**Product:** AC servo motor, 300 W, with a built-in position encoder

**Who needs it and why**
- A large machine builder fits these motors to feed axes, conveyors and light robot joints.
- It reopens our price every year, so cost must be able to fall without a new approval.

**Business**
- 12,000 motors a year
- Factory cost at most €110, falling 3% a year

**Performance**
- 0.95 N·m rated, 2.9 N·m peak; 3,000 rpm rated, 4,000 rpm top
- The existing 200 V class amplifier gives 1.9 A continuous and 5.7 A peak
- Rotor inertia at most 0.6 kg·cm²
- Unpowered torque ripple below 3% of rated torque
- 8,192 positions a turn, absolute over many turns; the turn count survives a one-hour battery change
- No holding torque needed without power

**Must fit**
- Flange 76 mm square; pilot 70 h7, 3 mm high; four M5 screws on a 90 mm circle
- Shaft 11 h6, ending 30 mm from the flange face; key 4 × 4 × 16; M4 thread in its end
- Existing cables with MIL-DTL-5015 plugs: size 14S with 4 contacts for power, size 20 with 17 for feedback, both on one side
- Encoder link: 5 V, two RS-422 pairs, 3.6 V battery

**Size and mass**
- At most 170 mm behind the flange face
- Connectors, and whatever carries them, within 90 mm of the shaft axis; otherwise no wider than the flange
- At most 3.2 kg

**Loads and life**
- 176 N radial and 147 N axial, either way, at the shaft's end
- 15,000 h bearing rating life at 3,000 rpm under both loads

**Environment and standards**
- 0 to 40 °C
- IP54 with plugs mated; some motors drive gearboxes that splash oil at the shaft
- Insulation distances to IEC 60664-1 for 250 V

---

The flange, shaft and plugs are fixed, so my freedom lies between the flange face and a plane 170 mm behind it. Three things press on that space: torque from 1.9 A, a light rotor, and €110.

**Torque without a heavy rotor**

For a given torque I can choose a short, fat rotor or a long, slim one. I take 32 mm over the magnets' band and a 60 mm stack. Core and shaft give about 0.245 kg·cm², the magnets 0.24 and the small pieces 0.025: 0.51 in all. A 36 mm rotor of equal torque could be 47 mm long, but its inertia grows with the diameter squared, to 0.65, which is over the limit.

For the winding I compare distributed coils with one coil on each tooth. Distributed coils cross each other at the ends. Tooth coils stand only 9 mm beyond the stack; at 20 mm an end, the motor would grow by 22 mm and pass 170. Tooth coils can also be needle-wound directly on the stack, which serves the price. Nine slots with eight poles would use the copper better but pull the rotor sideways, so I take nine slots and six poles.

Each coil has 55 turns of 0.65 mm wire, three coils in series to a phase. I estimate 0.56 mWb through a tooth, still to be measured. Then 1.5 × 3 pole pairs × 165 turns × 0.56 mWb × √2 gives 0.59 N·m/A, and I count on 0.53 at the shaft after warm magnets and losses. That is 1.0 N·m at 1.9 A. With 52 turns it would be 0.5 N·m/A, and 5.7 A would give only 2.85 N·m of the 2.9 asked. A longer stack would mend that too, but at a cost in inertia, length and magnets. The 55 turns fit beside the tooth in layers of 11, 11, 11, 10, 7, 4 and 1, even if no wire sinks between those below it. At 4,000 rpm the same flux makes about 142 V between lines, a little more when cold, which a 200 V amplifier can drive.

Nine slots and six poles cog every 20°. I split the magnets into three rows and turn each by a third of that, 6.7°. The 18 arcs are bonded to a steel core and bound with aramid cord. At 4,000 rpm each 6.5 g arc pulls outward with only 16 N.

The laminations are 0.5 mm thick. The field reaches 200 Hz at top speed; thinner sheet would lose less but mean more strokes and dearer steel, and the price decides.

**A frame that sheds heat and weighs little**

Copper loss is 3 × 1.9² × 1.36 Ω = 15 W cold and about 20 W hot, and it leaves through the housing. The housing's section is about 1,190 mm², so 90 mm of it weighs 0.29 kg in aluminium and 0.77 kg in iron. Iron would add nearly 0.5 kg, against a limit of 3.2 kg for the whole motor. A die-cast tube would need draft: 1° over 90 mm is 1.6 mm a side to bore away. An extrusion has none and gets its ribs free, so the housing is sawn from 6063 profile.

The stator is shrunk in with 0.09 mm of interference. Aluminium outgrows steel and loses about 0.04 of that when hot, so a 2.5 mm spring pin keys the stack as well. Peak torque puts 2.9 N·m / 34 mm = 85 N on it.

The end brackets need hubs, ribs and screw bosses. At 12,000 a year I die-cast them in A380 and machine the fits, threads and dowel holes. Four M4 screws run from the rear bracket through the housing into the flange.

**Bearings for a load outside the motor**

The bearing centres are 90.5 mm apart, and the load acts 38 mm ahead of the front one. The front bearing therefore carries 176 × 128.5 / 90.5 = 250 N and the rear one 74 N. With 147 N pulling outward and 49 N of preload, a 6201 (6.8 kN) sees an equivalent 466 N and lasts about 17,300 h at 3,000 rpm. A 6001 would reach about 8,500 h, so it is out.

The front bearing fixes the rotor both ways. A ring nut clamps its outer ring, and a pressed sleeve holds its inner ring against the shaft's collar. The sleeve is also the seal's track and the shoulder for a pulley, 1.5 mm clear of the pilot. The hardening that the track needs isn't in the model yet and must be specified. The rear 6000 slides against a wave washer, since housing and shaft grow differently; an O-ring round it stops creep.

The C45 shaft has its highest nominal bending stress in the 11.6 mm relief at the back of the front bearing's seat: 6.4 N·m / 153 mm³ = 42 MPa. Even if the sharp groove tripled that, 126 MPa would stay well under the 300 MPa or so that C45 bears in rotating bending.

**An encoder without its own bearings**

A complete bought encoder brings a second pair of bearings, a case and a coupling, all paid for 12,000 times. I use the motor's bearings instead. A reflective chip on a round board reads a 26 mm glass disc on the shaft's end. It works from 1 to 2 mm away, which lets me set 1.5 mm with a feeler by sliding the hub. A disc read by light shining through would need a much closer gap. The price of my choice is a setting step and a final test that stores the disc's eccentricity and the pole angle.

A magnet in the hub lets the board count whole turns. A 0.22 F store bridges a battery change for an estimated 1.8 h. The turn sensor and the store aren't drawn yet and must find their places on the board.

**Wires, oil and water**

Both receptacles stand on the same side, 52 mm apart. The power receptacle needs slack behind it for soldering. With 90 mm allowed, about 32 mm is free for a box under it; I use 19.7. Its three phase leads pass through a sleeve in the housing wall to splices held in the rear end insulator's trough, so a tug doesn't reach the coils. Earth has its own screw on bare housing metal. The feedback receptacle sits on the die-cast encoder cover, and eight thin wires run to a plug on the board.

O-rings seal the brackets and cover. Flat gaskets seal the box and receptacles, squeezed from 2 to 1.5 mm against metal stops, so screw torque doesn't set the squeeze. The shaft seal's lip faces outward, toward the gearbox oil.

**Putting it together**

The wound stator drops into the hot housing and is pinned. The front bracket, with bearing, nut and rotor, goes in on a fixture because the magnets pull sideways. The rear bracket and frame screws follow, then the power box and its receptacle, soldered and with its cups sealed. Encoder base, hub and board come next, the gap is set, the harness is plugged in and the cover closed. For service, four screws free the cover, and three screws and a plug free the board. Moving the hub means measuring the pole angle again.

**Check against the brief**

- Volume: open; the castings, extrusion, stamping and moulding suit 12,000 a year, but the cycle times must be worked out.
- €110, falling 3% a year: not costed; pieces and assembly must be priced before release, and the buyer asked which savings need no new approval. Needle-wound teeth, 0.5 mm laminations, the extruded housing and the encoder without bearings serve it.
- Flange, pilot, shaft, key and plugs: met, with 76 mm, 70 h7 × 3, M5 on 90 mm, 11 h6 × 30 with M4, 4 × 4 × 16, and sizes 14S and 20. The plugs' contact lettering must be checked against the bought inserts.
- Length: met, 154 mm. Connector reach: met, 77.5 mm. Width: met, the 75 mm body stays inside the flange.
- Mass: rated 2.9 kg against 3.2; the pieces add up to about 2.5 kg, to be weighed.
- Rated torque, speeds and winding temperature at 40 °C: to be tested.
- Peak torque: not shown yet, as the flux is an estimate and saturation is left out. Counted at 0.53 N·m/A, 5.7 A gives 3.02 N·m against 2.9, so saturation may take nearly 4%. A test on a sample must show that before release; if it takes more, the stack and its magnets must grow, which costs some inertia, length and money.
- Inertia: met by calculation, 0.51 kg·cm² against 0.6. Ripple: to be tested.
- Shaft loads and bearing life: met by calculation, about 17,300 h against 15,000; against a 147 N push inward, the sleeve grips with at least 1.6 kN.
- Encoder positions, link and battery change: to be tested.
- Insulation: met in the winding, where the shortest path to the iron is 2.9 mm, under the slot wedges, against 2.5 required. Met at the power receptacle by a seal: its solder cups stand 2.4 mm apart, 0.1 too little if left bare, so after soldering they are sealed in epoxy, from the insert's face, along which the short path runs, to 0.5 mm over their ends.
- IP54, oil and the cold end at 0 °C: to be tested.
- No holding torque without power: accepted; there is no brake, so a vertical axis needs one elsewhere.

Two weak spots stay open: the hand-set optical gap, whose spread must be measured on samples, and a stator fit that relaxes with heat, whose grip in the widest bore must be worked out.

design.py (build123d, millimetres) builds the pieces and their assembly, and ends with product, the parts list, where each made piece names the folder of its shop programs. Its other words: bodies: what moves as one, the first standing still; joins: how the copies of a body hold; joints: a tree, each at 0 in the pose drawn; flexible: thin and springy; cables: drawn only; order: each copy with the way it comes from, and how far; show: about six seconds of the product at work; stands: false if it is held, hung or bolted down; mounted: what a wall, door or bench holds; in_place: wound, tied or threaded where it sits; yearly: how many are made in a year; spec: the ratings, loads, sizes and flows of such a product; drives: what moves each axis; tools: tool points with their payload; tolerances: datums, sizes and fits that matter, by piece. Part 1 of 2:

FILE: design.py
"""300 W AC servo motor with a 76 mm flange, nine slots, six poles and an absolute optical encoder.

Pieces are drawn with Z along the shaft and the receptacles toward -X; in the motor, z = 0 is the flange's face.
"""
import math

from build123d import *


LEAD_IN = 0.5  # chamfer on bores, spigots and shaft ends
PITCH = {2: 0.4, 3: 0.5, 4: 0.7}  # ISO metric coarse
DRILL_POINT, JIG_DRILL_POINT = 140, 118
DOWEL_D, DOWEL_L, DOWEL_IN = 2, 8, 4.5  # ISO 8734, pressed in that deep; both holes are blind, so that it is captive
DOWEL_FIT, DOWEL_DRILL = 0.008, 1.8  # m6 in a reamed hole

# Flange and front bracket
FLANGE = 76
FLANGE_CIRCLE = 100  # over the corners
FLANGE_T = 10
FLANGE_CORNER_T = 8  # under the mounting bolts
FLANGE_DRAFT = 1.5
FLANGE_EDGE_R = 1.4  # the back edge, which runs down to the floors of the housing's grooves
PILOT_D, PILOT_H = 70, 3  # h7
MOUNT_CIRCLE, MOUNT_HOLE = 90, 5.5  # for M5
FRONT_HUB_D, FRONT_HUB_END = 38, -16
FRONT_FLOOR, FRONT_ROOM_D = -1.5, 62
SEAL_D, SEAL_W, SEAL_FACE, SEAL_STOP_D = 24, 4, 2.5, 21  # lip seal 16 x 24 x 4 and its shoulder
FACE_POCKET_R, FACE_POCKET_W, FACE_POCKET_DEPTH, FACE_POCKET_ANGLES = 37.6, 3.8, 5.5, ((22.5, 24), (42, 47), (61.5, 67.5))  # cored against sinking
RIBS, RIB_T, RIB_R = 6, 2.5, 0.8  # inside both brackets
CORE_DRAFT, ROOM_R = 3, 1.4  # draft and inside corners of cored rooms

# Housing
BODY = 75
HOUSING_L = 90
FIN_W = 2
FIN_PLACES = (2.5, 7.5, 12.5, 18.5, 24.5)  # each side of the middle
GROOVE_DEPTHS = (1.5, 1.5, 1.5, 3.5, 4.5)  # from the middle outward
FIN_R = 0.5
FLUTE_AT, FLUTE_R = FIN_PLACES[-1] + FIN_W / 2, 8  # corner flutes, which clear the mounting bolts
TIE_X, TIE_Y, TIE_HOLE = 33.5, 21.5, 4.5  # frame screws
FRAME_DOWEL, FRAME_DOWEL_HOLE = (22, -30.5), 2.2  # clocks each bracket before its O-ring drags
FRONT_BORE, STATOR_BORE = 67, 68  # H6; the step between them stops the stator
EXTRUDED_BORE = 66
SPIGOT_L, SPIGOT_PLAY = 4.5, 0.02
CORD = 1.5  # all O-rings
GLAND_W, GLAND_DEPTH, GLAND_LAND = 2, 1.2, 1
LEAD_HOLE, LEAD_Z = 7, -90
LOCK_PIN_D, LOCK_PIN_L, LOCK_PIN_Z, LOCK_PIN_IN = 2.5, 4, -76, 1  # keys the stator to the housing, under the power box
HOUSING_END = -FLANGE_T - HOUSING_L

# Rear bracket
BRACKET_T, BRACKET_EDGE_R = 7, 1.2
BRACKET_DRAFT = 2
REAR_HUB_D, REAR_HUB_H, REAR_FLOOR, REAR_ROOM_D = 33, 5.5, -3.5, 61
PLATFORM_D, PLATFORM_H = 40, 2.5  # carries the encoder and centres the cover
REGISTER_D = 16  # H7, centres the encoder
BOSS_D, BOSS_TOP = 7, 2.8  # 3.2 from the coils' ends
BRACKET_END = HOUSING_END - BRACKET_T

# Stator
SLOTS = 9
LAMINATIONS, LAMINATION_T = 120, 0.5
STACK_L = LAMINATIONS * LAMINATION_T
STACK_FRONT = -25
STACK_REAR = STACK_FRONT - STACK_L
SHRINK_FIT = 0.09  # about 0.04 of it is lost when hot, so a pin backs it up
STATOR_ID = 33
TOOTH_W, SLOT_MOUTH, SLOT_R = 6.2, 2.4, 0.7
SHOE_AT, YOKE_AT = 18.3, 28  # along a tooth, from the axis
PIN_CIRCLE, PIN_HOLE, PIN_ANGLES = 62, 2.5, (80, 280)  # stacking pins, and the insulators' pegs, which fit one way only
SEAM_R, SEAM_DEPTH = 1.5, 0.7  # notches for the three weld seams
NOTCH_W, NOTCH_DEPTH = 3.1, 1.2  # for the lock pin
TIP_ROOM_X, TIP_ROOM_Y = -31.8, 6.6  # flats that let the earth screw and the box screws run right through the housing's wall
LINER_T, WEDGE_T = 0.25, 0.5  # aramid paper, class H
LINER_CUFF, LINER_LIP, WEDGE_EDGE = 3, 2.25, 0.5  # creepage to the iron: 3.2 over the cuffs, 2.9 under the wedge; IEC 60664-1 asks 2.5 at 250 V
PLATE_D, PLATE_T = 66.2, LINER_CUFF  # end insulator
CAP_H, CAP_R = 3.5, 0.5
WALL_T, WALL_W, WALL_H = 1.4, 14, 9.2
GUARD_T, GUARD_H, GUARD_GAP = 1, 8, 12  # the rim that makes a trough of the room behind the walls, and its gap for the leads
CHEEK_T, CHEEK_W, CHEEK_H = 1, 9.6, 6.2
PEG_D, PEG_H = 2.3, 2.5
COIL_FROM, COIL_TO = 19.6, 27.7
COIL_GAP = SLOT_MOUTH  # the lane of a 2 mm winding needle
TURNS, WIRE_D, MAGNET_WIRE = 55, 0.65, 0.71  # bare and over the enamel: a fill of 68%
SLEEVE_L, SLEEVE_WALL = 8, 0.5
SPLICE_D, SPLICE_L, SPLICE_FLAT = 2.4, 7, 0.2
LEAD_TEETH = (120, 160, 200)  # the first coils of U, V and W
HALF_SLOT = math.radians(180 / SLOTS)

# Rotor
POLES, MAGNET_ROWS, MAGNET_ARC = 6, 3, 59  # one arc a pole in each row, magnetised on the rotor; the gaps between them let the core grow with heat
ROW_SKEW = 360 / math.lcm(SLOTS, POLES) / MAGNET_ROWS  # from row to row, which cancels the cogging
CORE_D, CORE_CHAMFER = 25.4, 0.4
CORE_LIP_D, CORE_LIP_T, CORE_TAIL = 28, 5, 5  # the magnets stop on the lip; lip and tail stand clear of them, for the balancing drill
CORE_FRONT, CORE_REAR = STACK_FRONT + CORE_LIP_T, STACK_REAR - CORE_TAIL
MAGNET_T, BOND = 2.95, 0.05
MAGNET_L = STACK_L / MAGNET_ROWS
ROTOR_D = 32  # over the band: an air gap of 0.5

# Bearings: bore, outside, width, and the outside of the inner ring
FRONT_BEARING = (12, 32, 10, 18.4)  # 6201
REAR_BEARING = (10, 26, 8, 15.1)  # 6000
FRONT_BEARING_FACE = -3
FRONT_BEARING_BACK = FRONT_BEARING_FACE - FRONT_BEARING[2]
REAR_BEARING_FACE = HOUSING_END + REAR_HUB_H
REAR_BEARING_BACK = REAR_BEARING_FACE - REAR_BEARING[2]
NUT_THREAD, NUT_PITCH, NUT_BORE, NUT_CHAMFER = 33, 0.75, 19, 0.4  # M33 x 0.75, clamps the front bearing's outer ring
NUT_T = FRONT_BEARING_BACK - FRONT_HUB_END
NUT_RECESS_D, NUT_RECESS_DEPTH, NUT_PIN_R, NUT_PIN_HOLE = 28, 0.5, 12, 2.5
UNDERCUT_D, UNDERCUT_W, UNDERCUT_Z = 33.3, 1.5, FRONT_BEARING_BACK + 0.2  # where the nut's thread runs out
CREEP_RING_Z = REAR_BEARING_FACE - REAR_BEARING[2] / 2  # an O-ring centres the sliding outer ring and keeps it from creeping round
WAVE_OD, WAVE_ID, WAVE_T, WAVE_H = 25.6, 21.4, 0.35, 1.4  # 2.5 high when free
SHIM_OD, SHIM_ID, SHIM_T = 25.8, 20, 0.3
REAR_SEAT = REAR_BEARING_BACK - WAVE_H - SHIM_T

# Shaft
SHAFT_D, SHAFT_TIP = 11, 30  # h6
KEY_W, KEY_L, KEY_DEPTH, KEY_Z = 4, 16, 2.5, 19  # DIN 6885 A 4 x 4 x 16
BEARING_FIT, CORE_FIT, KEY_FIT = 0.005, 0.025, 0.02  # k5, the core's shrink fit and the keyway's P9
COLLAR_D, CORE_SEAT_D, SHOULDER_D, NECK_D = 17, 15, 13, 9.6
HUB_STOP = PILOT_H + 1.5  # the sleeve's face: a pulley or coupling seats here, clear of the pilot
SHAFT_SLEEVE_D, SHAFT_SLEEVE_L, SHAFT_SLEEVE_FIT = 16, HUB_STOP - FRONT_BEARING_FACE, 0.025  # clamps the inner ring and carries the seal's lip
SHAFT_SLEEVE_LEAD, SHAFT_SLEEVE_CONE, SHAFT_SLEEVE_CHAMFER = 1.2, 20, 0.3
STUB_D, STUB_FROM, STUB_END = 7.99, -109, -120  # g5
FLAT_DEPTH, FLAT_L = 0.5, 5.5  # for the encoder hub's set screw, in line with the keyway
RELIEF_W, RELIEF_DEPTH = 1.1, 0.2  # at ground shoulders
END_THREAD, CENTRE_D, STUB_CENTRE_D = 9, 5, 3.5  # M4 in the drive end, and 60 degree centres

# Encoder
ENCODER_SEAT = BRACKET_END - PLATFORM_H
BASE_D, BASE_T, BASE_BORE, BASE_SPIGOT_H = 38.4, 4, 12.5, 2
BASE_SCREW_R, BASE_SCREW_ANGLES = 16, (55, 180, 305)  # uneven, so that it fits one way only
BASE_DOWEL_HOLE, BASE_PLAY, BASE_CHAMFER = 2.1, 0.02, 0.3
POST_R, POST_D, POST_TOP = 16.2, 5.6, -16.4
POST_ANGLES, BOARD_PIN_ANGLES = (0, 120, 240), (90, 212)
BOARD_PIN_D, BOARD_PIN_H = 2, 2  # milled on two more posts, they locate the board
BOARD_D, BOARD_T, BOARD_HOLE, BOARD_PIN_HOLE, BOARD_PIN_SLOT = 37.8, 1.6, 2.2, 2.05, 2.5  # closed, so that it keeps the wires off the rotor
ARRAY, ARRAY_T = 5, 0.9
TRACK_R = 10.5  # middle of the code tracks
OPTICAL_GAP = 1.5  # the chip reads by reflection from 1 to 2, and 0.4 off the track; the hub slides on the shaft to set it with a feeler
DISC_D, DISC_BORE, DISC_T, DISC_PLAY = 26, 12, 1, 0.02
HUB_D, HUB_L, HUB_SKIRT_D, HUB_SKIRT, HUB_NOSE = 15, 8, 11, 4, -1.3  # from the disc's seat
HUB_BORE, HUB_CHAMFER, HUB_SCREW_Z, HUB_SCREW_L = 8, 0.3, 5.2, 4  # H6
RING_OD, RING_ID, RING_T = 10, 5, 3
HEADER_X, HEADER_PINS, HEADER_PITCH = -12, 8, 1.25
HEADER_L, HEADER_W, HEADER_H, HEADER_FLOOR = 13.25, 4.25, 4.05, 1.6  # JST GH
PLUG_L, PLUG_W, PLUG_H, PLUG_GRIP = 11.25, 3.05, 5.7, 0.04
BOARD_Z = ENCODER_SEAT + POST_TOP
DISC_SEAT = BOARD_Z + ARRAY_T + OPTICAL_GAP + DISC_T

# Encoder cover, from its mounting face
COVER_L, COVER_EDGE_R = 47, 2
DRUM_D = 46
COVER_DRAFT = 0.8
BOX_W, BOX_FROM, BOX_END, BOX_FRONT = 40, -14.5, -49.5, -7
SHOULDER_R, CREASE_R = 4, 0.8  # the valley between drum and box
NOTCH_X = -28
EAR_AT, EAR_D, EAR_T = 20.5, 7, 5
RIM_D, RIM_T = 49, 2.5
COVER_WALL, ROOM_D, ROOM_DRAFT = 2.5, 39.6, 1.5
MOUTH_PLAY, MOUTH_DEPTH, COVER_GLAND_D = 0.1, 3, 44.4
LEG_X, LEG_Y, LEG_L, LEG_GAP = -24, 13, 23, 16  # the two sunk screws
WELL_D, LEG_BORE, PIN_DRAFT = 6.4, 3.6, 1.8
TUNNEL, TUNNEL_END, THROAT_W, TUNNEL_BOSS_D = 34.4, -30, 14, 7.6
FEEDBACK_Z = (BOX_FRONT - COVER_L) / 2

# Power box
POWER_Z = -82
POWER_BOX, POWER_BOX_H, POWER_BOX_R, POWER_BOX_DRAFT = 31.6, 19.7, 1.5, 0.9
POWER_ROOM, POWER_BOSS_D, POWER_ROOM_DRAFT = 26, 8, 2.2  # at the top
POWER_FLOOR, POWER_FOOT, FLOOR_HOLE, FLOOR_WINDOW = 2.8, 25.4, 3.4, 7.4  # the foot stands on the housing, inside the gasket
FLOOR_X, FLOOR_Y = 3.2, 8.8  # box screws and earth screw
EARTH_WINDOW, EARTH_WINDOW_L = 6, 2.2  # the earth tag lies in it, on the housing's bare metal, and the window keeps it from turning

# Gaskets: 2 mm sheet of 50 Shore A, squeezed by a quarter when the box's foot and the collars round the screws seat on metal; thin sheet on high stops is still squeezed 0.2
GASKET_T, GASKET_GAP = 2, 1.5
POWER_GASKET, FEEDBACK_GASKET, GASKET_R = 32.5, 39.6, 2
COLLAR_OD, GASKET_HOLE = 4.6, 4.8
POWER_GASKET_ROOM, POWER_GASKET_BOSS, FEEDBACK_GASKET_BORE = 26.3, 9.6, 29

# Box receptacles to MIL-DTL-5015: shell 14S with 7/8-20 UNEF, shell 20 with 1 1/4-18 UNEF
SHELL_14S = dict(flange=30.2, holes=23, thread=22.2, pitch=25.4 / 20, turns=6, neck=4, length=14.3, bore=17.3, rear=19)
SHELL_20 = dict(flange=38.1, holes=29.4, thread=31.75, pitch=25.4 / 18, turns=11, neck=2, length=19, bore=26.9, rear=28.6)
SHELL_T, SHELL_HOLE = 3, 3.2
SHELL_REAR, CUP_L, CONTACT_D, CONTACT_COLLAR_D = 6, 3, 1.6, 2.4
CUP_SEAL_T, CUP_SEAL_HOLE = 0.5, 1.8  # epoxy round and over the power receptacle's solder cups, which stand only 2.4 apart

# Pan head screws JIS B 1111 with captive spring washers JIS B 1251: head, its height, washer
SEMS = {3: (5.5, 2.4, 0.7), 4: (7, 2.9, 1)}
PLAIN_WASHER = (6, 0.5)  # captive as well, at the power receptacle
TAG_T, TAG_W, TAG_BEND, TAG_EYE, TAG_TURN = 0.3, 3, 4.5, 6, -65


def polar(radius, angle):
    return radius * math.cos(math.radians(angle)), radius * math.sin(math.radians(angle))


def corners(x, y):
    return [(x, y), (-x, y), (-x, -y), (x, -y)]


def lean(depth, angle):
    return depth * math.tan(math.radians(angle))


TIES = corners(TIE_X, TIE_Y)
MOUNTS = [polar(MOUNT_CIRCLE / 2, 45 + 90 * k) for k in range(4)]
EARS = [(EAR_AT, EAR_AT), (EAR_AT, -EAR_AT)]
LEGS = [(LEG_X, LEG_Y), (LEG_X, -LEG_Y)]
BASE_SCREWS = [polar(BASE_SCREW_R, a) for a in BASE_SCREW_ANGLES]
POSTS = [polar(POST_R, a) for a in POST_ANGLES]
BOARD_PINS = [polar(POST_R, a) for a in BOARD_PIN_ANGLES]
BASE_DOWEL = BOARD_PINS[0]  # in line with the reading chip
NUT_PINS = [(NUT_PIN_R, 0), (-NUT_PIN_R, 0)]
POWER_HOLES = corners(SHELL_14S["holes"] / 2, SHELL_14S["holes"] / 2)
FEEDBACK_HOLES = corners(SHELL_20["holes"] / 2, SHELL_20["holes"] / 2)
# Contacts by their letters, which run clockwise from the key on the mating face, the outer ring first
POWER_PINS = dict(zip("ABCD", [(x, y) for y, x in corners(2.4, 2.4)]))  # insert 14S-2
FEEDBACK_PINS = dict(zip("ABCDEFGHJKLMNPRST", [polar(9.5, 75 - 30 * k) for k in range(12)] + [polar(4.6, 45 - 90 * k) for k in range(4)] + [(0, 0)]))  # insert 20-29
TOOTH_ANGLES = [360 / SLOTS * k for k in range(SLOTS)]
MAGNET_PLACES = [(STACK_FRONT - (row + 1) * MAGNET_L, 360 / POLES * k + (row - 1) * ROW_SKEW) for row in range(MAGNET_ROWS) for k in range(POLES)]
PIN_HOLES = [polar(PIN_CIRCLE / 2, a) for a in PIN_ANGLES]
BOX_SCREWS, EARTH_SCREW = [(FLOOR_X, FLOOR_Y), (-FLOOR_X, -FLOOR_Y)], (-FLOOR_X, FLOOR_Y)
M3_DEPTH, COVER_SCREW_DEPTH, M2_DEPTH = 8.4, 7.2, 5.2  # blind threads
DOWEL_DEPTH, DOWEL_ROOM = DOWEL_IN + 0.2, DOWEL_L - DOWEL_IN + 0.3  # of the reamed hole and of the one facing it


def half_section(points):
    """A closed outline of (radius, z), to be revolved about Z."""
    with BuildSketch(Plane.XZ) as section:
        with BuildLine():
            Polyline(*points, close=True)
        make_face()
    return section.sketch


def ring_section(bore, outside, z0, z1):
    return half_section([(bore / 2, z0), (outside / 2, z0), (outside / 2, z1), (bore / 2, z1)])


def drill_point(d):
    return lean(d / 2, 90 - DRILL_POINT / 2)


def tap_drill(size, depth):
    """Diameter and full depth of the hole under a blind thread, and the length of the drill's point."""
    core = size - PITCH[size]
    return core, depth + 2 * PITCH[size], drill_point(core)


def tapped_hole(size, depth):
    """A blind tapped hole that goes down from z = 0."""
    core, drilled, point = tap_drill(size, depth)
    with BuildPart() as hole:
        revolve(half_section([(0, 0), (size / 2, 0), (size / 2, -depth), (core / 2, -depth), (core / 2, -drilled), (0, -drilled - point)]), Axis.Z)
    return hole.part


def dowel_hole():
    """A blind reamed hole that goes down from z = 0."""
    r = DOWEL_D / 2
    with BuildPart() as hole:
        revolve(half_section([(0, 0), (r, 0), (r, -DOWEL_DEPTH), (0, -DOWEL_DEPTH - lean(r, 90 - JIG_DRILL_POINT / 2))]), Axis.Z)
    return hole.part


def flutes():
    with BuildSketch() as sketch:
        with Locations(*corners(FLUTE_AT + 15, FLUTE_AT + 15)):
            RectangleRounded(30, 30, FLUTE_R)
    return sketch.sketch


def spigot_outline(bore, root, way):
    """A bracket's spigot with its O-ring groove, from its root to its end."""
    r = (bore - SPIGOT_PLAY) / 2
    steps = [(r, 0), (r, GLAND_LAND), (bore / 2 - GLAND_DEPTH, GLAND_LAND), (bore / 2 - GLAND_DEPTH, GLAND_LAND + GLAND_W), (r, GLAND_LAND + GLAND_W),
             (r, SPIGOT_L - LEAD_IN), (r - LEAD_IN, SPIGOT_L)]
    return [(radius, root + way * height) for radius, height in steps]


def bracket_pocket(hub, rim, floor, top, rib_top, bosses=(), boss_top=0):
    """The cored room between a bracket's hub and its rim, less the ribs and screw bosses that stand in it."""
    way, slant = math.copysign(1, top - floor), lean(abs(top - floor), CORE_DRAFT)
    with BuildPart() as pocket:
        revolve(half_section([(hub / 2, top), (hub / 2 + slant, floor), (rim / 2 - slant, floor), (rim / 2, top)]), Axis.Z)
        fillet(pocket.edges().group_by(Axis.Z)[0 if way > 0 else -1].filter_by(GeomType.CIRCLE), 1.5)
        with BuildSketch(Plane.XY.offset(floor - way)):
            with PolarLocations(rim / 2 - 6, RIBS, start_angle=0 if bosses else 30):
                Rectangle(22, RIB_T + 2 * lean(abs(rib_top - floor) + 1, CORE_DRAFT))
        extrude(amount=rib_top - floor + way, taper=CORE_DRAFT, mode=Mode.SUBTRACT)
        fillet([edge for edge in pocket.edges(Select.NEW) if way * (rib_top - edge.center().Z) > 0.1], RIB_R)
        for x, y in bosses:
            height = boss_top - floor + 1
            with Locations((x, y, floor - 1 + height / 2)):
                Cone(BOSS_D / 2 + lean(height, CORE_DRAFT), BOSS_D / 2, height, mode=Mode.SUBTRACT)
    return pocket.part


# ---------------------------------------------------------------- frame

def housing_section(bore):
    """The extruded section."""
    # The underside repeats the top, the far side loses two grooves to the frame screws, and the power box's side is flat
    edges = [-FIN_PLACES[0], *FIN_PLACES]
    with BuildSketch() as section:
        Rectangle(BODY, BODY)
        add(flutes(), mode=Mode.SUBTRACT)
        for angle, count in ((90, 5), (270, 5), (0, 4)):
            for inner, outer, depth in list(zip(edges, edges[1:], GROOVE_DEPTHS))[:count]:
                middle = (inner + outer) / 2
                with Locations(Rot(0, 0, angle)):
                    with Locations(*[(BODY / 2, y) for y in {middle, -middle}]):
                        Rectangle(2 * depth, outer - inner - FIN_W, mode=Mode.SUBTRACT)
        fillet([v for v in section.vertices() if sorted((abs(v.X), abs(v.Y))) != [FLUTE_AT, FLUTE_AT + FLUTE_R]], FIN_R)
        Circle(bore / 2, mode=Mode.SUBTRACT)
        with Locations(*TIES):
            Circle(TIE_HOLE / 2, mode=Mode.SUBTRACT)
    return section.sketch


HOUSING_STEP = STACK_FRONT + FLANGE_T
PAD_HOLES = [(y, POWER_Z + FLANGE_T + z) for z, y in (*BOX_SCREWS, EARTH_SCREW)]


def make_housing():
    front, rear = FRONT_BORE / 2, STATOR_BORE / 2
    with BuildPart() as housing:
        extrude(housing_section(EXTRUDED_BORE), amount=HOUSING_L, dir=(0, 0, -1))
        revolve(half_section([(0, 0), (front + LEAD_IN, 0), (front, -LEAD_IN), (front, HOUSING_STEP), (rear, HOUSING_STEP),
                              (rear, LEAD_IN - HOUSING_L), (rear + LEAD_IN, -HOUSING_L), (0, -HOUSING_L)]), Axis.Z, mode=Mode.SUBTRACT)
        with BuildSketch(Plane.YZ.offset(-BODY / 2)):
            with Locations(*PAD_HOLES):  # M3 for the power box and the earth screw, all inside the gasket
                Circle(3 / 2)
            with Locations((0, LEAD_Z + FLANGE_T)):
                Circle(LEAD_HOLE / 2)
            with Locations((0, LOCK_PIN_Z + FLANGE_T)):
                Circle(LOCK_PIN_D / 2)
        extrude(amount=10, mode=Mode.SUBTRACT)
        with Locations(Location((*FRAME_DOWEL, 0)), Location((*FRAME_DOWEL, -HOUSING_L), (180, 0, 0))):
            Hole(FRAME_DOWEL_HOLE / 2, depth=DOWEL_ROOM)
    return housing.part


def flange_outline():
    with BuildSketch() as outline:
        Rectangle(FLANGE, FLANGE)
        Circle(FLANGE_CIRCLE / 2, mode=Mode.INTERSECT)
        fillet(outline.vertices(), 2)
    return outline.sketch


def front_plate():
    with BuildPart() as plate:
        extrude(flange_outline(), amount=-FLANGE_T, taper=FLANGE_DRAFT)
        fillet(plate.edges().group_by(Axis.Z)[0], FLANGE_EDGE_R)
        with BuildSketch(Plane.XY.offset(-FLANGE_CORNER_T)):
            add(flutes())
        extrude(amount=-FLANGE_T, mode=Mode.SUBTRACT)
    return plate.part


def face_pockets():
    """Pockets round the pilot, each side of the frame screws, which keep the flange's corners from sinking."""
    with BuildPart() as pockets:
        with BuildSketch(Plane.XY.offset(1)):
            for first, last in FACE_POCKET_ANGLES:
                SlotArc(Edge.make_circle(FACE_POCKET_R, start_angle=first, end_angle=last), FACE_POCKET_W)
        extrude(amount=-FACE_POCKET_DEPTH - 1, taper=CORE_DRAFT + 1)
        mirror(about=Plane.XZ)
        mirror(about=Plane.YZ)
    return pockets.part


def front_pocket():
    return bracket_pocket(FRONT_HUB_D, FRONT_ROOM_D, FRONT_FLOOR, FRONT_HUB_END - 1, -FLANGE_T - 2)


FRONT_SHOULDER_D, FRONT_RELIEF = 27, FRONT_BEARING_FACE + 0.6  # the shoulder bears on the outer ring only


def make_front_bracket():
    seat, undercut, thread, seal = FRONT_BEARING[1] / 2, UNDERCUT_D / 2, NUT_THREAD / 2, SEAL_D / 2
    with BuildPart() as bracket:
        add(front_plate())
        revolve(half_section([(0, PILOT_H), (PILOT_D / 2 - LEAD_IN, PILOT_H), (PILOT_D / 2, PILOT_H - LEAD_IN), (PILOT_D / 2, 0), (0, 0)]), Axis.Z)
        revolve(half_section([(0, -FLANGE_T), *spigot_outline(FRONT_BORE, -FLANGE_T, -1), (FRONT_HUB_D / 2 + 2, -FLANGE_T - SPIGOT_L),
                              (FRONT_HUB_D / 2 + 2, FRONT_HUB_END), (0, FRONT_HUB_END)]), Axis.Z)
        add(front_pocket(), mode=Mode.SUBTRACT)
        add(face_pockets(), mode=Mode.SUBTRACT)
        revolve(half_section([(0, PILOT_H), (seal + LEAD_IN, PILOT_H), (seal, PILOT_H - LEAD_IN), (seal, SEAL_FACE - SEAL_W), (SEAL_STOP_D / 2, SEAL_FACE - SEAL_W),
                              (SEAL_STOP_D / 2, FRONT_RELIEF), (FRONT_SHOULDER_D / 2, FRONT_RELIEF),
                              (FRONT_SHOULDER_D / 2, FRONT_BEARING_FACE), (seat, FRONT_BEARING_FACE), (seat, UNDERCUT_Z + UNDERCUT_W), (undercut, UNDERCUT_Z + UNDERCUT_W),
                              (undercut, UNDERCUT_Z), (thread, UNDERCUT_Z), (thread, FRONT_HUB_END), (0, FRONT_HUB_END)]), Axis.Z, mode=Mode.SUBTRACT)
        with Locations(*MOUNTS):
            Hole(MOUNT_HOLE / 2)
        with Locations(*TIES):  # M4
            Hole(4 / 2)
        with Locations(Location((*FRAME_DOWEL, -FLANGE_T), (180, 0, 0))):
            add(dowel_hole(), mode=Mode.SUBTRACT)
    return bracket.part


def bracket_outline():
    with BuildSketch() as outline:
        Rectangle(BODY, BODY)
        add(flutes(), mode=Mode.SUBTRACT)
        fillet([v for v in outline.vertices() if max(abs(v.X), abs(v.Y)) > BODY / 2 - 1], BRACKET_EDGE_R + 0.5)
    return outline.sketch


def rear_plate():
    with BuildPart() as plate:
        extrude(bracket_outline(), amount=-BRACKET_T, taper=BRACKET_DRAFT)
        fillet(plate.edges().group_by(Axis.Z)[0], BRACKET_EDGE_R / 2)
    return plate.part


def rear_pocket():
    return bracket_pocket(REAR_HUB_D, REAR_ROOM_D, REAR_FLOOR, REAR_HUB_H + 1, 2, [*EARS, *LEGS, *BASE_SCREWS, BASE_DOWEL], BOSS_TOP)


def make_rear_bracket():
    seat, floor, end = REAR_BEARING[1] / 2, REAR_SEAT - HOUSING_END, -BRACKET_T - PLATFORM_H
    register, platform = REGISTER_D / 2, PLATFORM_D / 2
    with BuildPart() as bracket:
        add(rear_plate())
        revolve(half_section([(0, -BRACKET_T), (platform, -BRACKET_T), (platform, end + LEAD_IN), (platform - LEAD_IN, end), (0, end)]), Axis.Z)
        revolve(half_section([(0, 0), *spigot_outline(STATOR_BORE, 0, 1), (REAR_HUB_D / 2 + 2, SPIGOT_L), (REAR_HUB_D / 2 + 2, REAR_HUB_H), (0, REAR_HUB_H)]), Axis.Z)
        add(rear_pocket(), mode=Mode.SUBTRACT)
        revolve(half_section([(0, REAR_HUB_H), (seat + LEAD_IN, REAR_HUB_H), (seat, REAR_HUB_H - LEAD_IN), (seat, floor), (register, floor),
                              (register, end + LEAD_IN), (register + LEAD_IN, end), (0, end)]), Axis.Z, mode=Mode.SUBTRACT)
        groove = CREEP_RING_Z - HOUSING_END
        revolve(ring_section(REGISTER_D, 2 * (seat + GLAND_DEPTH), groove - GLAND_W / 2, groove + GLAND_W / 2), Axis.Z, mode=Mode.SUBTRACT)
        with Locations(*TIES):
            Hole(TIE_HOLE / 2)
        with Locations(FRAME_DOWEL):
            add(dowel_hole(), mode=Mode.SUBTRACT)
        for face, places, hole in ((-BRACKET_T, EARS + LEGS, tapped_hole(3, COVER_SCREW_DEPTH)), (end, BASE_SCREWS, tapped_hole(3, M3_DEPTH)), (end, [BASE_DOWEL], dowel_hole())):
            with Locations(*[Location((x, y, face), (180, 0, 0)) for x, y in places]):
                add(hole, mode=Mode.SUBTRACT)
    return bracket.part


def cover_outline():
    """Drum and connector box, with the crease between them."""
    with BuildSketch() as outline:
        Circle(DRUM_D / 2)
        with Locations((BOX_FROM, 0)):
            RectangleRounded(50, BOX_W, SHOULDER_R, align=(Align.MAX, Align.CENTER))
        fillet([v for v in outline.vertices() if BOX_FROM - SHOULDER_R + 1 < v.X < BOX_FROM], CREASE_R)
    return outline.sketch


def cover_face():
    """What bears on the rear bracket, beyond the drum: the rim and the two ears."""
    with BuildSketch() as rim:
        Circle(RIM_D / 2)
    with BuildSketch() as ears:
        for x, y in EARS:
            SlotCenterPoint((0.8 * x, 0.8 * y), (x, y), EAR_D + 2 * lean(EAR_T, CORE_DRAFT))
    return rim.sketch, ears.sketch


def cover_notch():
    """The box stands back from the bracket to clear the frame screws; two legs reach down to it."""
    with BuildPart() as notch:
        with BuildSketch(Plane.XY.offset(BOX_FRONT)) as plan:
            with Locations((NOTCH_X, 0)):
                Rectangle(50, 2 * BOX_W, align=(Align.MAX, Align.CENTER))
                Rectangle(2 * (-NOTCH_X - RIM_D / 2) - 1, LEG_GAP)
            fillet([v for v in plan.vertices() if abs(v.Y) < LEG_GAP], 1)
        extrude(amount=2 - BOX_FRONT, taper=-CORE_DRAFT)
    return notch.part


def cover_room():
    with BuildPart() as room:
        with BuildSketch(Plane.XY.offset(1)):
            Circle(ROOM_D / 2)
        extrude(amount=COVER_WALL - COVER_L - 1, taper=ROOM_DRAFT)
        fillet(room.edges().group_by(Axis.Z)[0], 1.5)
    return room.part


def cross_room(size, holes, boss):
    """A square room with a screw boss in each corner."""
    with BuildSketch() as room:
        Rectangle(size, size)
        with Locations(*[(x + math.copysign(boss / 2, x), y + math.copysign(boss / 2, y)) for x, y in holes]):
            RectangleRounded(2 * boss, 2 * boss, boss / 2, mode=Mode.SUBTRACT)
        fillet([v for v in room.vertices() if max(abs(v.X), abs(v.Y)) > size / 2 - 0.01], ROOM_R)
    return room.sketch


def cored(sketch, depth, angle):
    """The room that a core of that outline leaves, narrowing along +Z."""
    with BuildPart() as room:
        extrude(sketch, amount=depth)
        draft(room.faces().filter_by(Plane.XY, reverse=True), Plane.XY, angle)
    return room.part


def cover_tunnel():
    """The way from the receptacle to the encoder, which narrows between the sunk screws."""
    with BuildPart() as tunnel:
        with Locations(Location((BOX_END - 1, 0, FEEDBACK_Z), (0, 90, 0))):
            add(cored(cross_room(TUNNEL, FEEDBACK_HOLES, TUNNEL_BOSS_D), TUNNEL_END - BOX_END + 1, PIN_DRAFT))
        with BuildSketch(Plane.YZ.offset(TUNNEL_END)):
            with Locations((0, FEEDBACK_Z)):
                RectangleRounded(THROAT_W, TUNNEL - 3, 2)
        extrude(amount=-TUNNEL_END - ROOM_D / 2 + 4, taper=PIN_DRAFT)
    return tunnel.part


def cover_casting():
    rim, ears = cover_face()
    with BuildPart() as cover:
        extrude(cover_outline(), amount=-COVER_L, taper=COVER_DRAFT)
        fillet(cover.edges().group_by(Axis.Z)[0], COVER_EDGE_R)
        split(bisect_by=Plane.YZ.offset(BOX_END))
        with BuildSketch(Plane.YZ.offset(BOX_END)):  # collars, on which the receptacle seats
            with Locations(*[(y, FEEDBACK_Z + z) for y, z in FEEDBACK_HOLES]):
                Circle(COLLAR_OD / 2)
        extrude(amount=-GASKET_GAP)
        extrude(rim, amount=-RIM_T, taper=CORE_DRAFT)
        extrude(ears, amount=-EAR_T, taper=CORE_DRAFT)
        add(cover_notch(), mode=Mode.SUBTRACT)
        add(cover_room(), mode=Mode.SUBTRACT)
        add(cover_tunnel(), mode=Mode.SUBTRACT)
        with BuildSketch(Plane.XY.offset(-LEG_L)):  # wells for the sunk screws
            with Locations(*LEGS):
                Circle(WELL_D / 2)
        extrude(amount=LEG_L - COVER_L - 1, taper=-PIN_DRAFT, mode=Mode.SUBTRACT)
        with BuildSketch(Plane.XY.offset(-LEG_L)):
            with Locations(*LEGS):
                Circle(LEG_BORE / 2)
        extrude(amount=LEG_L + 1, taper=-PIN_DRAFT, mode=Mode.SUBTRACT)
    return cover.part


def make_encoder_cover():
    mouth, gland = (PLATFORM_D + MOUTH_PLAY) / 2, COVER_GLAND_D / 2
    with BuildPart() as cover:
        add(cover_casting())
        revolve(half_section([(0, 0), (gland, 0), (gland, -GLAND_DEPTH), (mouth, -GLAND_DEPTH), (mouth, -MOUTH_DEPTH), (0, -MOUTH_DEPTH)]), Axis.Z, mode=Mode.SUBTRACT)
        with Locations(*EARS):
            Hole(3.4 / 2, depth=EAR_T + 1)
        with Locations(*[Location((BOX_END - GASKET_GAP, y, FEEDBACK_Z + z), (0, -90, 0)) for y, z in FEEDBACK_HOLES]):
            add(tapped_hole(3, M3_DEPTH + GASKET_GAP), mode=Mode.SUBTRACT)
    return cover.part


def floor_holes():
    """Cored through the power box's floor, for its screws, the earth tag and the leads."""
    with BuildPart() as holes:
        with BuildSketch(Plane.XY.offset(-GASKET_GAP)):
            with Locations(*BOX_SCREWS):
                Circle(FLOOR_HOLE / 2)
            SlotCenterPoint(Vector(EARTH_SCREW) + Vector(polar(EARTH_WINDOW_L / 2, TAG_TURN)), EARTH_SCREW, EARTH_WINDOW)
            with Locations((LEAD_Z - POWER_Z, 0)):
                Circle(FLOOR_WINDOW / 2)
        extrude(amount=GASKET_GAP + POWER_FLOOR, taper=-2 * POWER_ROOM_DRAFT)
    return holes.part


def power_box_casting():
    with BuildPart() as box:
        with BuildSketch():
            RectangleRounded(POWER_BOX, POWER_BOX, POWER_BOX_R)
        extrude(amount=POWER_BOX_H, taper=POWER_BOX_DRAFT)
        with BuildSketch():
            RectangleRounded(POWER_FOOT, POWER_FOOT, GASKET_R)
        extrude(amount=-GASKET_GAP)
        with Locations(Location((0, 0, POWER_BOX_H), (180, 0, 0))):
            add(cored(cross_room(POWER_ROOM, POWER_HOLES, POWER_BOSS_D), POWER_BOX_H - POWER_FLOOR, POWER_ROOM_DRAFT), mode=Mode.SUBTRACT)
        add(floor_holes(), mode=Mode.SUBTRACT)
        with BuildSketch(Plane.XY.offset(POWER_BOX_H)):  # collars, on which the receptacle seats
            with Locations(*POWER_HOLES):
                Circle(COLLAR_OD / 2)
        extrude(amount=GASKET_GAP)
    return box.part


def make_power_box():
    with BuildPart() as box:
        add(power_box_casting())
        with Locations(*[(x, y, POWER_BOX_H + GASKET_GAP) for x, y in POWER_HOLES]):
            add(tapped_hole(3, M3_DEPTH + GASKET_GAP), mode=Mode.SUBTRACT)
    return box.part


def make_box_gasket():
    with BuildPart() as gasket:
        with BuildSketch():
            RectangleRounded(POWER_GASKET, POWER_GASKET, GASKET_R)
            RectangleRounded(POWER_GASKET_ROOM, POWER_GASKET_ROOM, GASKET_R, mode=Mode.SUBTRACT)
        extrude(amount=GASKET_T)
    return gasket.part


def make_power_gasket():
    with BuildPart() as gasket:
        with BuildSketch():
            RectangleRounded(POWER_GASKET, POWER_GASKET, GASKET_R)
            add(cross_room(POWER_GASKET_ROOM, POWER_HOLES, POWER_GASKET_BOSS), mode=Mode.SUBTRACT)
            with Locations(*POWER_HOLES):
                Circle(GASKET_HOLE / 2, mode=Mode.SUBTRACT)
        extrude(amount=GASKET_T)
    return gasket.part


def make_feedback_gasket():
    with BuildPart() as gasket:
        with BuildSketch():
            RectangleRounded(FEEDBACK_GASKET, FEEDBACK_GASKET, GASKET_R)
            Circle(FEEDBACK_GASKET_BORE / 2, mode=Mode.SUBTRACT)
            with Locations(*FEEDBACK_HOLES):
                Circle(GASKET_HOLE / 2, mode=Mode.SUBTRACT)
        extrude(amount=GASKET_T)
    return gasket.part


# ---------------------------------------------------------------- stator

def beside_tooth(along, across, side):
    """A point given along and across one of the two teeth that bound the slot on +X."""
    return along * math.cos(HALF_SLOT) + across * math.sin(HALF_SLOT), side * (along * math.sin(HALF_SLOT) - across * math.cos(HALF_SLOT))


def slot_line(inset, lip):
    """The wall of the slot on +X, from under one tooth shoe round to under the other."""
    shoe, yoke, flank = SHOE_AT + inset, YOKE_AT - inset, TOOTH_W / 2 + inset
    half = [(shoe, TOOTH_W / 2 + lip), (shoe, flank), (yoke, flank)]
    return [beside_tooth(*p, 1) for p in half] + [(yoke / math.cos(HALF_SLOT), 0)] + [beside_tooth(*p, -1) for p in half[::-1]]


def slot_corners():
    """The slot on +X with its mouth, which opens into the bore."""
    lip = (SHOE_AT * math.sin(HALF_SLOT) - SLOT_MOUTH / 2) / math.cos(HALF_SLOT) - TOOTH_W / 2
    return [(STATOR_ID / 2 - 1, SLOT_MOUTH / 2), *slot_line(0, lip), (STATOR_ID / 2 - 1, -SLOT_MOUTH / 2)]


def slot_outline():
    with BuildSketch() as slot:
        with BuildLine():
            Polyline(*slot_corners(), close=True)
        make_face()
        fillet([v for v in slot.vertices() if abs(abs(v.Y) - SLOT_MOUTH / 2) > 0.01], SLOT_R)
    return slot.sketch


SEAMS = [polar((STATOR_BORE + SHRINK_FIT) / 2 + SEAM_R - SEAM_DEPTH, a) for a in TOOTH_ANGLES[::3]]


def make_stator_lamination():
    with BuildPart() as lamination:
        with BuildSketch():
            Circle((STATOR_BORE + SHRINK_FIT) / 2)
            Circle(STATOR_ID / 2, mode=Mode.SUBTRACT)
            with PolarLocations(0, SLOTS, start_angle=180 / SLOTS):
                add(slot_outline(), mode=Mode.SUBTRACT)
            with Locations(*PIN_HOLES):
                Circle(PIN_HOLE / 2, mode=Mode.SUBTRACT)
            with Locations(*SEAMS):
                Circle(SEAM_R, mode=Mode.SUBTRACT)
            with Locations((-STATOR_BORE / 2, 0)):
                Rectangle(2 * NOTCH_DEPTH, NOTCH_W, mode=Mode.SUBTRACT)
            with Locations(*[(TIP_ROOM_X - 4, side * (TIP_ROOM_Y + 4)) for side in (-1, 1)]):
                RectangleRounded(8, 8, SLOT_R, mode=Mode.SUBTRACT)
        extrude(amount=LAMINATION_T)
    return lamination.part


def make_slot_liner():
    with BuildPart() as liner:
        with BuildSketch():
            with BuildLine():
                FilletPolyline(*slot_line(0, LINER_LIP), radius=SLOT_R)
                FilletPolyline(*slot_line(LINER_T, LINER_LIP), radius=SLOT_R - LINER_T)
                for end in (0, -1):
                    Line(slot_line(0, LINER_LIP)[end], slot_line(LINER_T, LINER_LIP)[end])
            make_face()
        extrude(amount=STACK_L + 2 * LINER_CUFF, dir=(0, 0, 1))
    return liner.part


def wedge_line(depth):
    """A face of the wedge that closes the slot on +X, lying on the liner's lips."""
    along = SHOE_AT + LINER_T + depth
    across = TOOTH_W / 2 + LINER_T + WEDGE_EDGE
    return [beside_tooth(along, across, 1), (along / math.cos(HALF_SLOT), 0), beside_tooth(along, across, -1)]


def make_slot_wedge():
    with BuildPart() as wedge:
        with BuildSketch():
            with BuildLine():
                FilletPolyline(*wedge_line(0), radius=2 * WEDGE_T)
                FilletPolyline(*wedge_line(WEDGE_T), radius=3 * WEDGE_T)
                for end in (0, -1):
                    Line(wedge_line(0)[end], wedge_line(WEDGE_T)[end])
            make_face()
        extrude(amount=STACK_L + 2 * LINER_CUFF, dir=(0, 0, 1))
    return wedge.part


def guard():
    """The rim between the wires' trough and the housing, open where the leads come in."""
    rim, slant = PLATE_D / 2, lean(GUARD_H - PLATE_T, 0.6)
    with BuildPart() as ring:
        revolve(half_section([(rim - GUARD_T, PLATE_T), (rim, PLATE_T), (rim - slant, GUARD_H), (rim - GUARD_T + slant, GUARD_H)]), Axis.Z)
        with BuildSketch(Plane.XY.offset(PLATE_T)):
            with Locations((-rim, 0)):
                Rectangle(GUARD_GAP, GUARD_GAP)
        extrude(amount=GUARD_H, taper=-CORE_DRAFT, mode=Mode.SUBTRACT)
    return ring.part


def make_end_insulator():
    with BuildPart() as insulator:
        with BuildSketch():
            Circle(PLATE_D / 2)
            Circle(STATOR_ID / 2 + 0.3, mode=Mode.SUBTRACT)
            with PolarLocations(0, SLOTS, start_angle=180 / SLOTS):
                add(slot_outline(), mode=Mode.SUBTRACT)
        extrude(amount=PLATE_T)
        with BuildSketch(Plane.YZ.offset(SHOE_AT - CHEEK_T / 2)) as cap:  # the coil is wound over this
            Rectangle(TOOTH_W - 0.2, CAP_H, align=(Align.CENTER, Align.MIN))
            fillet(cap.vertices().group_by(Axis.Y)[-1], CAP_R - 0.1)
        tooth = extrude(amount=YOKE_AT - SHOE_AT + CHEEK_T, mode=Mode.PRIVATE)
        with PolarLocations(0, SLOTS):
            add(tooth)
        # Wall and cheek, and the cheek's nose, which holds the wire off the wedge's way
        for inner, outer, wide, high in ((YOKE_AT + 0.1, YOKE_AT + 0.1 + WALL_T, WALL_W, WALL_H), (SHOE_AT - CHEEK_T + 0.1, SHOE_AT, CHEEK_W, CHEEK_H),
                                         (SHOE_AT - CHEEK_T / 2 - 0.1, COIL_FROM - 0.1, TOOTH_W - 1.2, CHEEK_H)):
            with BuildSketch(Plane.XY.offset(PLATE_T)):
                with PolarLocations((inner + outer) / 2, SLOTS):
                    RectangleRounded(outer - inner, wide, 0.3)
            extrude(amount=high - PLATE_T, taper=0.6)
        add(guard())
        with Locations(*[(x, y, -PEG_H / 2) for x, y in PIN_HOLES]):
            Cone(PEG_D / 2 - 0.1, PEG_D / 2, PEG_H)
    return insulator.part


def coil_build(along):
    """How thick the wire lies on the tooth, at that distance from the axis."""
    return along * math.tan(HALF_SLOT) - COIL_GAP / 2 / math.cos(HALF_SLOT) - TOOTH_W / 2 - LINER_T


def make_coil():
    # The turns of wire are drawn as one solid
    wide, long = TOOTH_W + 2 * LINER_T, STACK_L + 2 * CAP_H
    with BuildPart() as coil:
        for along in (COIL_FROM, COIL_TO):
            with BuildSketch(Plane.YZ.offset(along)):
                RectangleRounded(wide + 2 * coil_build(along), long + 2 * coil_build(along), CAP_R + coil_build(along))
        loft()
        with BuildSketch(Plane.YZ.offset(COIL_FROM)):
            RectangleRounded(wide, long, CAP_R)
        extrude(amount=COIL_TO - COIL_FROM, mode=Mode.SUBTRACT)
    return coil.part


def crimp_splice():
    """It lies behind a wall of the rear insulator. The trough narrows to 1.9 at the wall's ends, so a pull on a lead doesn't reach the coil."""
    with BuildPart() as splice:
        Cylinder(SPLICE_D / 2, SPLICE_L)
        chamfer(splice.edges().filter_by(GeomType.CIRCLE), 0.1)
        with Locations((SPLICE_FLAT - SPLICE_D / 2, 0, 0)):  # pressed flat by the crimp
            Box(1, SPLICE_D, SPLICE_L, align=(Align.MAX, Align.CENTER, Align.CENTER), mode=Mode.SUBTRACT)
    return splice.part


def make_star_splice():
    return crimp_splice()


def make_lead_splice():
    return crimp_splice()


def make_lead_sleeve():
    with BuildPart() as sleeve:
        revolve(ring_section(LEAD_HOLE - 2 * SLEEVE_WALL, LEAD_HOLE - 0.05, 0, SLEEVE_L), Axis.Z)
    return sleeve.part


def make_earth_tag():
    """Its tail is bent up, out of the box's floor."""
    with BuildPart() as tag:
        with BuildSketch():
            Circle(2.75)
            Rectangle(TAG_BEND, TAG_W, align=(Align.MIN, Align.CENTER))
            Circle(1.6, mode=Mode.SUBTRACT)
        extrude(amount=TAG_T)
        with BuildSketch(Plane.YZ.offset(TAG_BEND)):
            Rectangle(TAG_W, TAG_EYE, align=(Align.CENTER, Align.MIN))
            with Locations((0, TAG_EYE)):
                Circle(TAG_W / 2)
                Circle(0.7, mode=Mode.SUBTRACT)
        extrude(amount=-TAG_T)
    return tag.part


def make_dowel():
    with BuildPart() as pin:
        Cylinder((DOWEL_D + DOWEL_FIT) / 2, DOWEL_L, align=(Align.CENTER, Align.CENTER, Align.MIN))
        chamfer(pin.edges().filter_by(GeomType.CIRCLE), 0.3)
    return pin.part


def make_lock_pin():
    """Drawn as it sits, sprung against its hole."""
    with BuildPart() as pin:
        revolve(ring_section(LOCK_PIN_D - 1, LOCK_PIN_D + 0.04, 0, LOCK_PIN_L), Axis.Z)
        chamfer(pin.edges().filter_by(GeomType.CIRCLE).group_by(SortBy.RADIUS)[-1], 0.2)
        Box(LOCK_PIN_D, 0.2, LOCK_PIN_L, align=(Align.MIN, Align.CENTER, Align.MIN), mode=Mode.SUBTRACT)
    return pin.part


# ---------------------------------------------------------------- rotor

FRONT_SEAT_D, REAR_SEAT_D = FRONT_BEARING[0] + BEARING_FIT, REAR_BEARING[0] + BEARING_FIT
SHAFT_RAMP = 1.4  # leads the bearing and the sleeve on to their seat
RAMP_END = HUB_STOP - 0.3
# Diameter, z of the shoulder and the way to the shaft's end, for each ground seat's relief
RELIEFS = [(FRONT_SEAT_D, FRONT_BEARING_BACK, 1), (CORE_SEAT_D + CORE_FIT, CORE_FRONT, -1), (REAR_SEAT_D, REAR_BEARING_FACE, -1), (STUB_D, STUB_FROM, -1)]


def shaft_front():
    """From the tip to the collar, as (diameter, z)."""
    return [(SHAFT_D - 2 * LEAD_IN, SHAFT_TIP), (SHAFT_D, SHAFT_TIP - LEAD_IN), (SHAFT_D, RAMP_END), (FRONT_SEAT_D, RAMP_END - SHAFT_RAMP),
            (FRONT_SEAT_D, FRONT_BEARING_BACK), (COLLAR_D, FRONT_BEARING_BACK), (COLLAR_D, CORE_FRONT)]


def shaft_rear():
    """From the encoder's end to the collar, as (diameter, z)."""
    core = CORE_SEAT_D + CORE_FIT
    return [(STUB_D - LEAD_IN, STUB_END), (STUB_D, STUB_END + LEAD_IN), (STUB_D, STUB_FROM), (NECK_D, STUB_FROM), (NECK_D, REAR_BEARING_BACK - 1),
            (REAR_SEAT_D, REAR_BEARING_BACK), (REAR_SEAT_D, REAR_BEARING_FACE), (SHOULDER_D, REAR_BEARING_FACE), (SHOULDER_D, CORE_REAR - 2),
            (core, CORE_REAR), (core, CORE_FRONT), (COLLAR_D, CORE_FRONT)]


def make_shaft():
    outline = [(d / 2, z) for d, z in shaft_front() + shaft_rear()[-2::-1]]
    with BuildPart() as shaft:
        revolve(half_section([(0, SHAFT_TIP), *outline, (0, STUB_END)]), Axis.Z)
        for d, z, way in RELIEFS:
            revolve(ring_section(round(d) - 2 * RELIEF_DEPTH, COLLAR_D + 1, z, z + way * RELIEF_W), Axis.Z, mode=Mode.SUBTRACT)
        with Locations((0, 0, SHAFT_TIP)):
            add(tapped_hole(4, END_THREAD), mode=Mode.SUBTRACT)
        for end, d in ((Location((0, 0, SHAFT_TIP)), CENTRE_D), (Location((0, 0, STUB_END), (180, 0, 0)), STUB_CENTRE_D)):
            with Locations(end):
                Cone(0, d / 2, lean(d / 2, 60), align=(Align.CENTER, Align.CENTER, Align.MAX), mode=Mode.SUBTRACT)
        with Locations((0, FLAT_DEPTH - STUB_D / 2, STUB_END)):
            Box(STUB_D, 1, FLAT_L, align=(Align.CENTER, Align.MAX, Align.MIN), mode=Mode.SUBTRACT)
        with BuildSketch(Plane.XZ.offset(SHAFT_D / 2 - KEY_DEPTH)):
            with Locations((0, KEY_Z)):
                SlotOverall(KEY_L, KEY_W - KEY_FIT, rotation=90)
        extrude(amount=KEY_W, mode=Mode.SUBTRACT)
    return shaft.part


def make_shaft_sleeve():
    """Pressed up to the inner ring at z = 0; its cone leads the seal's lip on."""
    bore, r, long, c = (FRONT_SEAT_D - SHAFT_SLEEVE_FIT) / 2, SHAFT_SLEEVE_D / 2, SHAFT_SLEEVE_L, SHAFT_SLEEVE_CHAMFER
    with BuildPart() as sleeve:
        revolve(half_section([(bore + c, 0), (r, 0), (r, long - SHAFT_SLEEVE_LEAD), (r - lean(SHAFT_SLEEVE_LEAD, SHAFT_SLEEVE_CONE), long), (bore, long), (bore, c)]), Axis.Z)
    return sleeve.part


def make_key():
    with BuildPart() as key:
        with BuildSketch():
            SlotOverall(KEY_L, KEY_W)
        extrude(amount=KEY_W)
        chamfer(key.edges().group_by(Axis.Z)[0] + key.edges().group_by(Axis.Z)[-1], 0.2)
    return key.part


def make_rotor_core():
    """The lip is at the drive end."""
    bore, seat, lip, end, c = CORE_SEAT_D / 2, CORE_D / 2, CORE_LIP_D / 2, STACK_L + CORE_TAIL, CORE_CHAMFER
    with BuildPart() as core:
        revolve(half_section([(bore + c, -CORE_LIP_T), (lip, -CORE_LIP_T), (lip, 0), (seat, 0), (seat, end - c), (seat - c, end),
                              (bore + c, end), (bore, end - c), (bore, c - CORE_LIP_T)]), Axis.Z)
    return core.part

def make_magnet():
    with BuildPart() as magnet:
        revolve(ring_section(CORE_D + 2 * BOND, CORE_D + 2 * (BOND + MAGNET_T), 0, MAGNET_L), Axis.Z, MAGNET_ARC)
        chamfer(magnet.edges().filter_by(GeomType.CIRCLE), 0.2)
    return magnet.part


def make_magnet_band():
    # The turns of cord are drawn as one tube
    with BuildPart() as band:
        revolve(ring_section(CORE_D + 2 * (BOND + MAGNET_T) + BOND, ROTOR_D, 0, STACK_L), Axis.Z)
    return band.part


def raceway(ring, width, play):
    """The track that the balls run in, as (radius, z)."""
    return [(ring / 2 + 0.3, width / 2 - 1.6 + play), (ring / 2 - 0.5 + play, width / 2 - 0.8 + play), (ring / 2 - 0.5 + play, width / 2 + 0.8 - play), (ring / 2 + 0.3, width / 2 + 1.6 - play)]


def inner_ring(bore, outside, width, ring):
    with BuildPart() as part:
        revolve(ring_section(bore, ring, 0, width), Axis.Z)
        revolve(half_section(raceway(ring, width, 0)), Axis.Z, mode=Mode.SUBTRACT)
    return part.part


def outer_ring(bore, outside, width, ring):
    # Balls, cage and seals are drawn as part of this ring
    with BuildPart() as part:
        revolve(ring_section(ring + 0.6, outside, 0, width), Axis.Z)
        chamfer(part.edges().filter_by(GeomType.CIRCLE).group_by(SortBy.RADIUS)[-1], 0.3)
        revolve(half_section(raceway(ring, width, 0.02)), Axis.Z)
    return part.part


def make_front_bearing_inner():
    return inner_ring(*FRONT_BEARING)


def make_front_bearing_outer():
    return outer_ring(*FRONT_BEARING)


def make_rear_bearing_inner():
    return inner_ring(*REAR_BEARING)


def make_rear_bearing_outer():
    return outer_ring(*REAR_BEARING)


def make_bearing_nut():
    """It bears on the outer ring at z = 0, and is turned by a pin wrench."""
    r, bore, recess, c = NUT_THREAD / 2, NUT_BORE / 2, NUT_RECESS_D / 2, NUT_CHAMFER
    with BuildPart() as nut:
        revolve(half_section([(bore, -NUT_T), (r, -NUT_T), (r, -c), (r - c, 0), (recess, 0), (recess, -NUT_RECESS_DEPTH), (bore, -NUT_RECESS_DEPTH)]), Axis.Z)
        with Locations(*NUT_PINS):
            Hole(NUT_PIN_HOLE / 2)
    return nut.part


def make_wave_washer():
    wave = (WAVE_H - WAVE_T) / 2
    rims = [Edge.make_spline([(*polar(d / 2, a), wave + wave * math.cos(math.radians(3 * a))) for a in range(0, 360, 10)], periodic=True) for d in (WAVE_ID, WAVE_OD)]
    with BuildPart() as washer:
        extrude(Face.make_surface_from_curves(*rims), amount=WAVE_T, dir=(0, 0, 1))
    return washer.part


def make_bearing_shim():
    with BuildPart() as shim:
        revolve(ring_section(SHIM_ID, SHIM_OD, 0, SHIM_T), Axis.Z)
    return shim.part


def make_shaft_seal():
    """Its closed side, at z = 0, looks into the motor; the open side and the lip face the oil of the driven gearbox."""
    r, rim = SHAFT_SLEEVE_D / 2, SEAL_D / 2
    with BuildPart() as seal:
        revolve(half_section([(rim - 0.3, 0), (rim, 0.4), (rim, SEAL_W - 0.4), (rim - 0.3, SEAL_W), (rim - 1.2, SEAL_W), (rim - 1.2, 1.1), (r + 1.5, 1.1), (r + 1.3, 1.9),
                              (r + 1.7, 2.6), (r + 1.5, 3.7), (r + 0.8, 3.7), (r - 0.1, 2.9), (r + 0.7, 1.1), (r + 0.9, 0)]), Axis.Z)
    return seal.part


def o_ring(bore):
    with BuildPart() as ring:
        Torus((bore + CORD) / 2, CORD / 2)
    return ring.part


def make_front_o_ring():
    return o_ring(FRONT_BORE - 2 * CORD)


def make_rear_o_ring():
    return o_ring(STATOR_BORE - 2 * CORD)


def make_bearing_o_ring():
    return o_ring(REAR_BEARING[1])


def make_cover_o_ring():
    return o_ring(PLATFORM_D)


# ---------------------------------------------------------------- encoder

def base_casting(stock):
    """Floor and posts, with that much to be milled off the posts."""
    with BuildPart() as base:
        with BuildSketch():
            Circle(BASE_D / 2)
        extrude(amount=-BASE_T, taper=2.5)
        with BuildSketch(Plane.XY.offset(-BASE_T)):
            with Locations(*POSTS, *BOARD_PINS):
                Circle(POST_D / 2 - 0.01)
        extrude(amount=POST_TOP - stock + BASE_T, taper=FLANGE_DRAFT)
    return base.part


def make_encoder_base():
    spigot = (REGISTER_D - BASE_PLAY) / 2
    with BuildPart() as base:
        add(base_casting(0))
        revolve(half_section([(0, 0), (spigot, 0), (spigot, BASE_SPIGOT_H - BASE_CHAMFER), (spigot - BASE_CHAMFER, BASE_SPIGOT_H), (0, BASE_SPIGOT_H)]), Axis.Z)
        Hole(BASE_BORE / 2)
        with Locations(*BASE_SCREWS):
            Hole(3.4 / 2)
        with Locations(BASE_DOWEL):
            Hole(BASE_DOWEL_HOLE / 2, depth=DOWEL_ROOM)
        with Locations(*[Location((x, y, POST_TOP), (180, 0, 0)) for x, y in POSTS]):
            add(tapped_hole(2, M2_DEPTH), mode=Mode.SUBTRACT)
        with BuildSketch(Plane.XY.offset(POST_TOP)):
            with Locations(*BOARD_PINS):
                Circle(BOARD_PIN_D / 2)
        extrude(amount=-BOARD_PIN_H)
        chamfer(base.edges().group_by(Axis.Z)[0], BASE_CHAMFER)
    return base.part


DISC_SEAT_D, RING_POCKET_D, RING_FLOOR = DISC_BORE - DISC_PLAY, RING_OD + 2 * BOND, HUB_NOSE + RING_T


def make_encoder_hub():
    """The disc seats at z = 0, on the nose; the turn magnet lies in the nose."""
    bore, pocket, nose, r, skirt, end, c = HUB_BORE / 2, RING_POCKET_D / 2, DISC_SEAT_D / 2, HUB_D / 2, HUB_SKIRT_D / 2, HUB_L + HUB_SKIRT, HUB_CHAMFER
    with BuildPart() as hub:
        revolve(half_section([(pocket, HUB_NOSE), (nose - c, HUB_NOSE), (nose, HUB_NOSE + c), (nose, 0), (r, 0), (r, HUB_L), (skirt, HUB_L), (skirt, end - c), (skirt - c, end),
                              (bore + c, end), (bore, end - c), (bore, RING_FLOOR), (pocket, RING_FLOOR)]), Axis.Z)
        with BuildSketch(Plane.XZ):  # M3
            with Locations((0, HUB_SCREW_Z)):
                Circle(3 / 2)
        extrude(amount=HUB_D, mode=Mode.SUBTRACT)
    return hub.part


def make_hub_screw():
    with BuildPart() as screw:
        revolve(half_section([(0, 0), (1.5, 0), (1.5, 0.36 - HUB_SCREW_L), (1.14, -HUB_SCREW_L), (0, -HUB_SCREW_L)]), Axis.Z)
        with BuildSketch():
            RegularPolygon(0.75, 6, major_radius=False)
        extrude(amount=-1.2, mode=Mode.SUBTRACT)
    return screw.part


def make_code_disc():
    with BuildPart() as disc:
        revolve(ring_section(DISC_BORE, DISC_D, 0, DISC_T), Axis.Z)
        chamfer(disc.edges().filter_by(GeomType.CIRCLE), 0.1)
    return disc.part


def make_turn_magnet():
    with BuildPart() as magnet:
        revolve(ring_section(RING_ID, RING_OD, 0, RING_T), Axis.Z)
        fillet(magnet.edges().filter_by(GeomType.CIRCLE), 0.2)
    return magnet.part


PIN_HOLE_AT, PIN_SLOT_AT = [(x, -y) for x, y in BOARD_PINS]
PIN_SLOT_TURN = 90 - sum(BOARD_PIN_ANGLES) / 2  # the slot points at the round hole
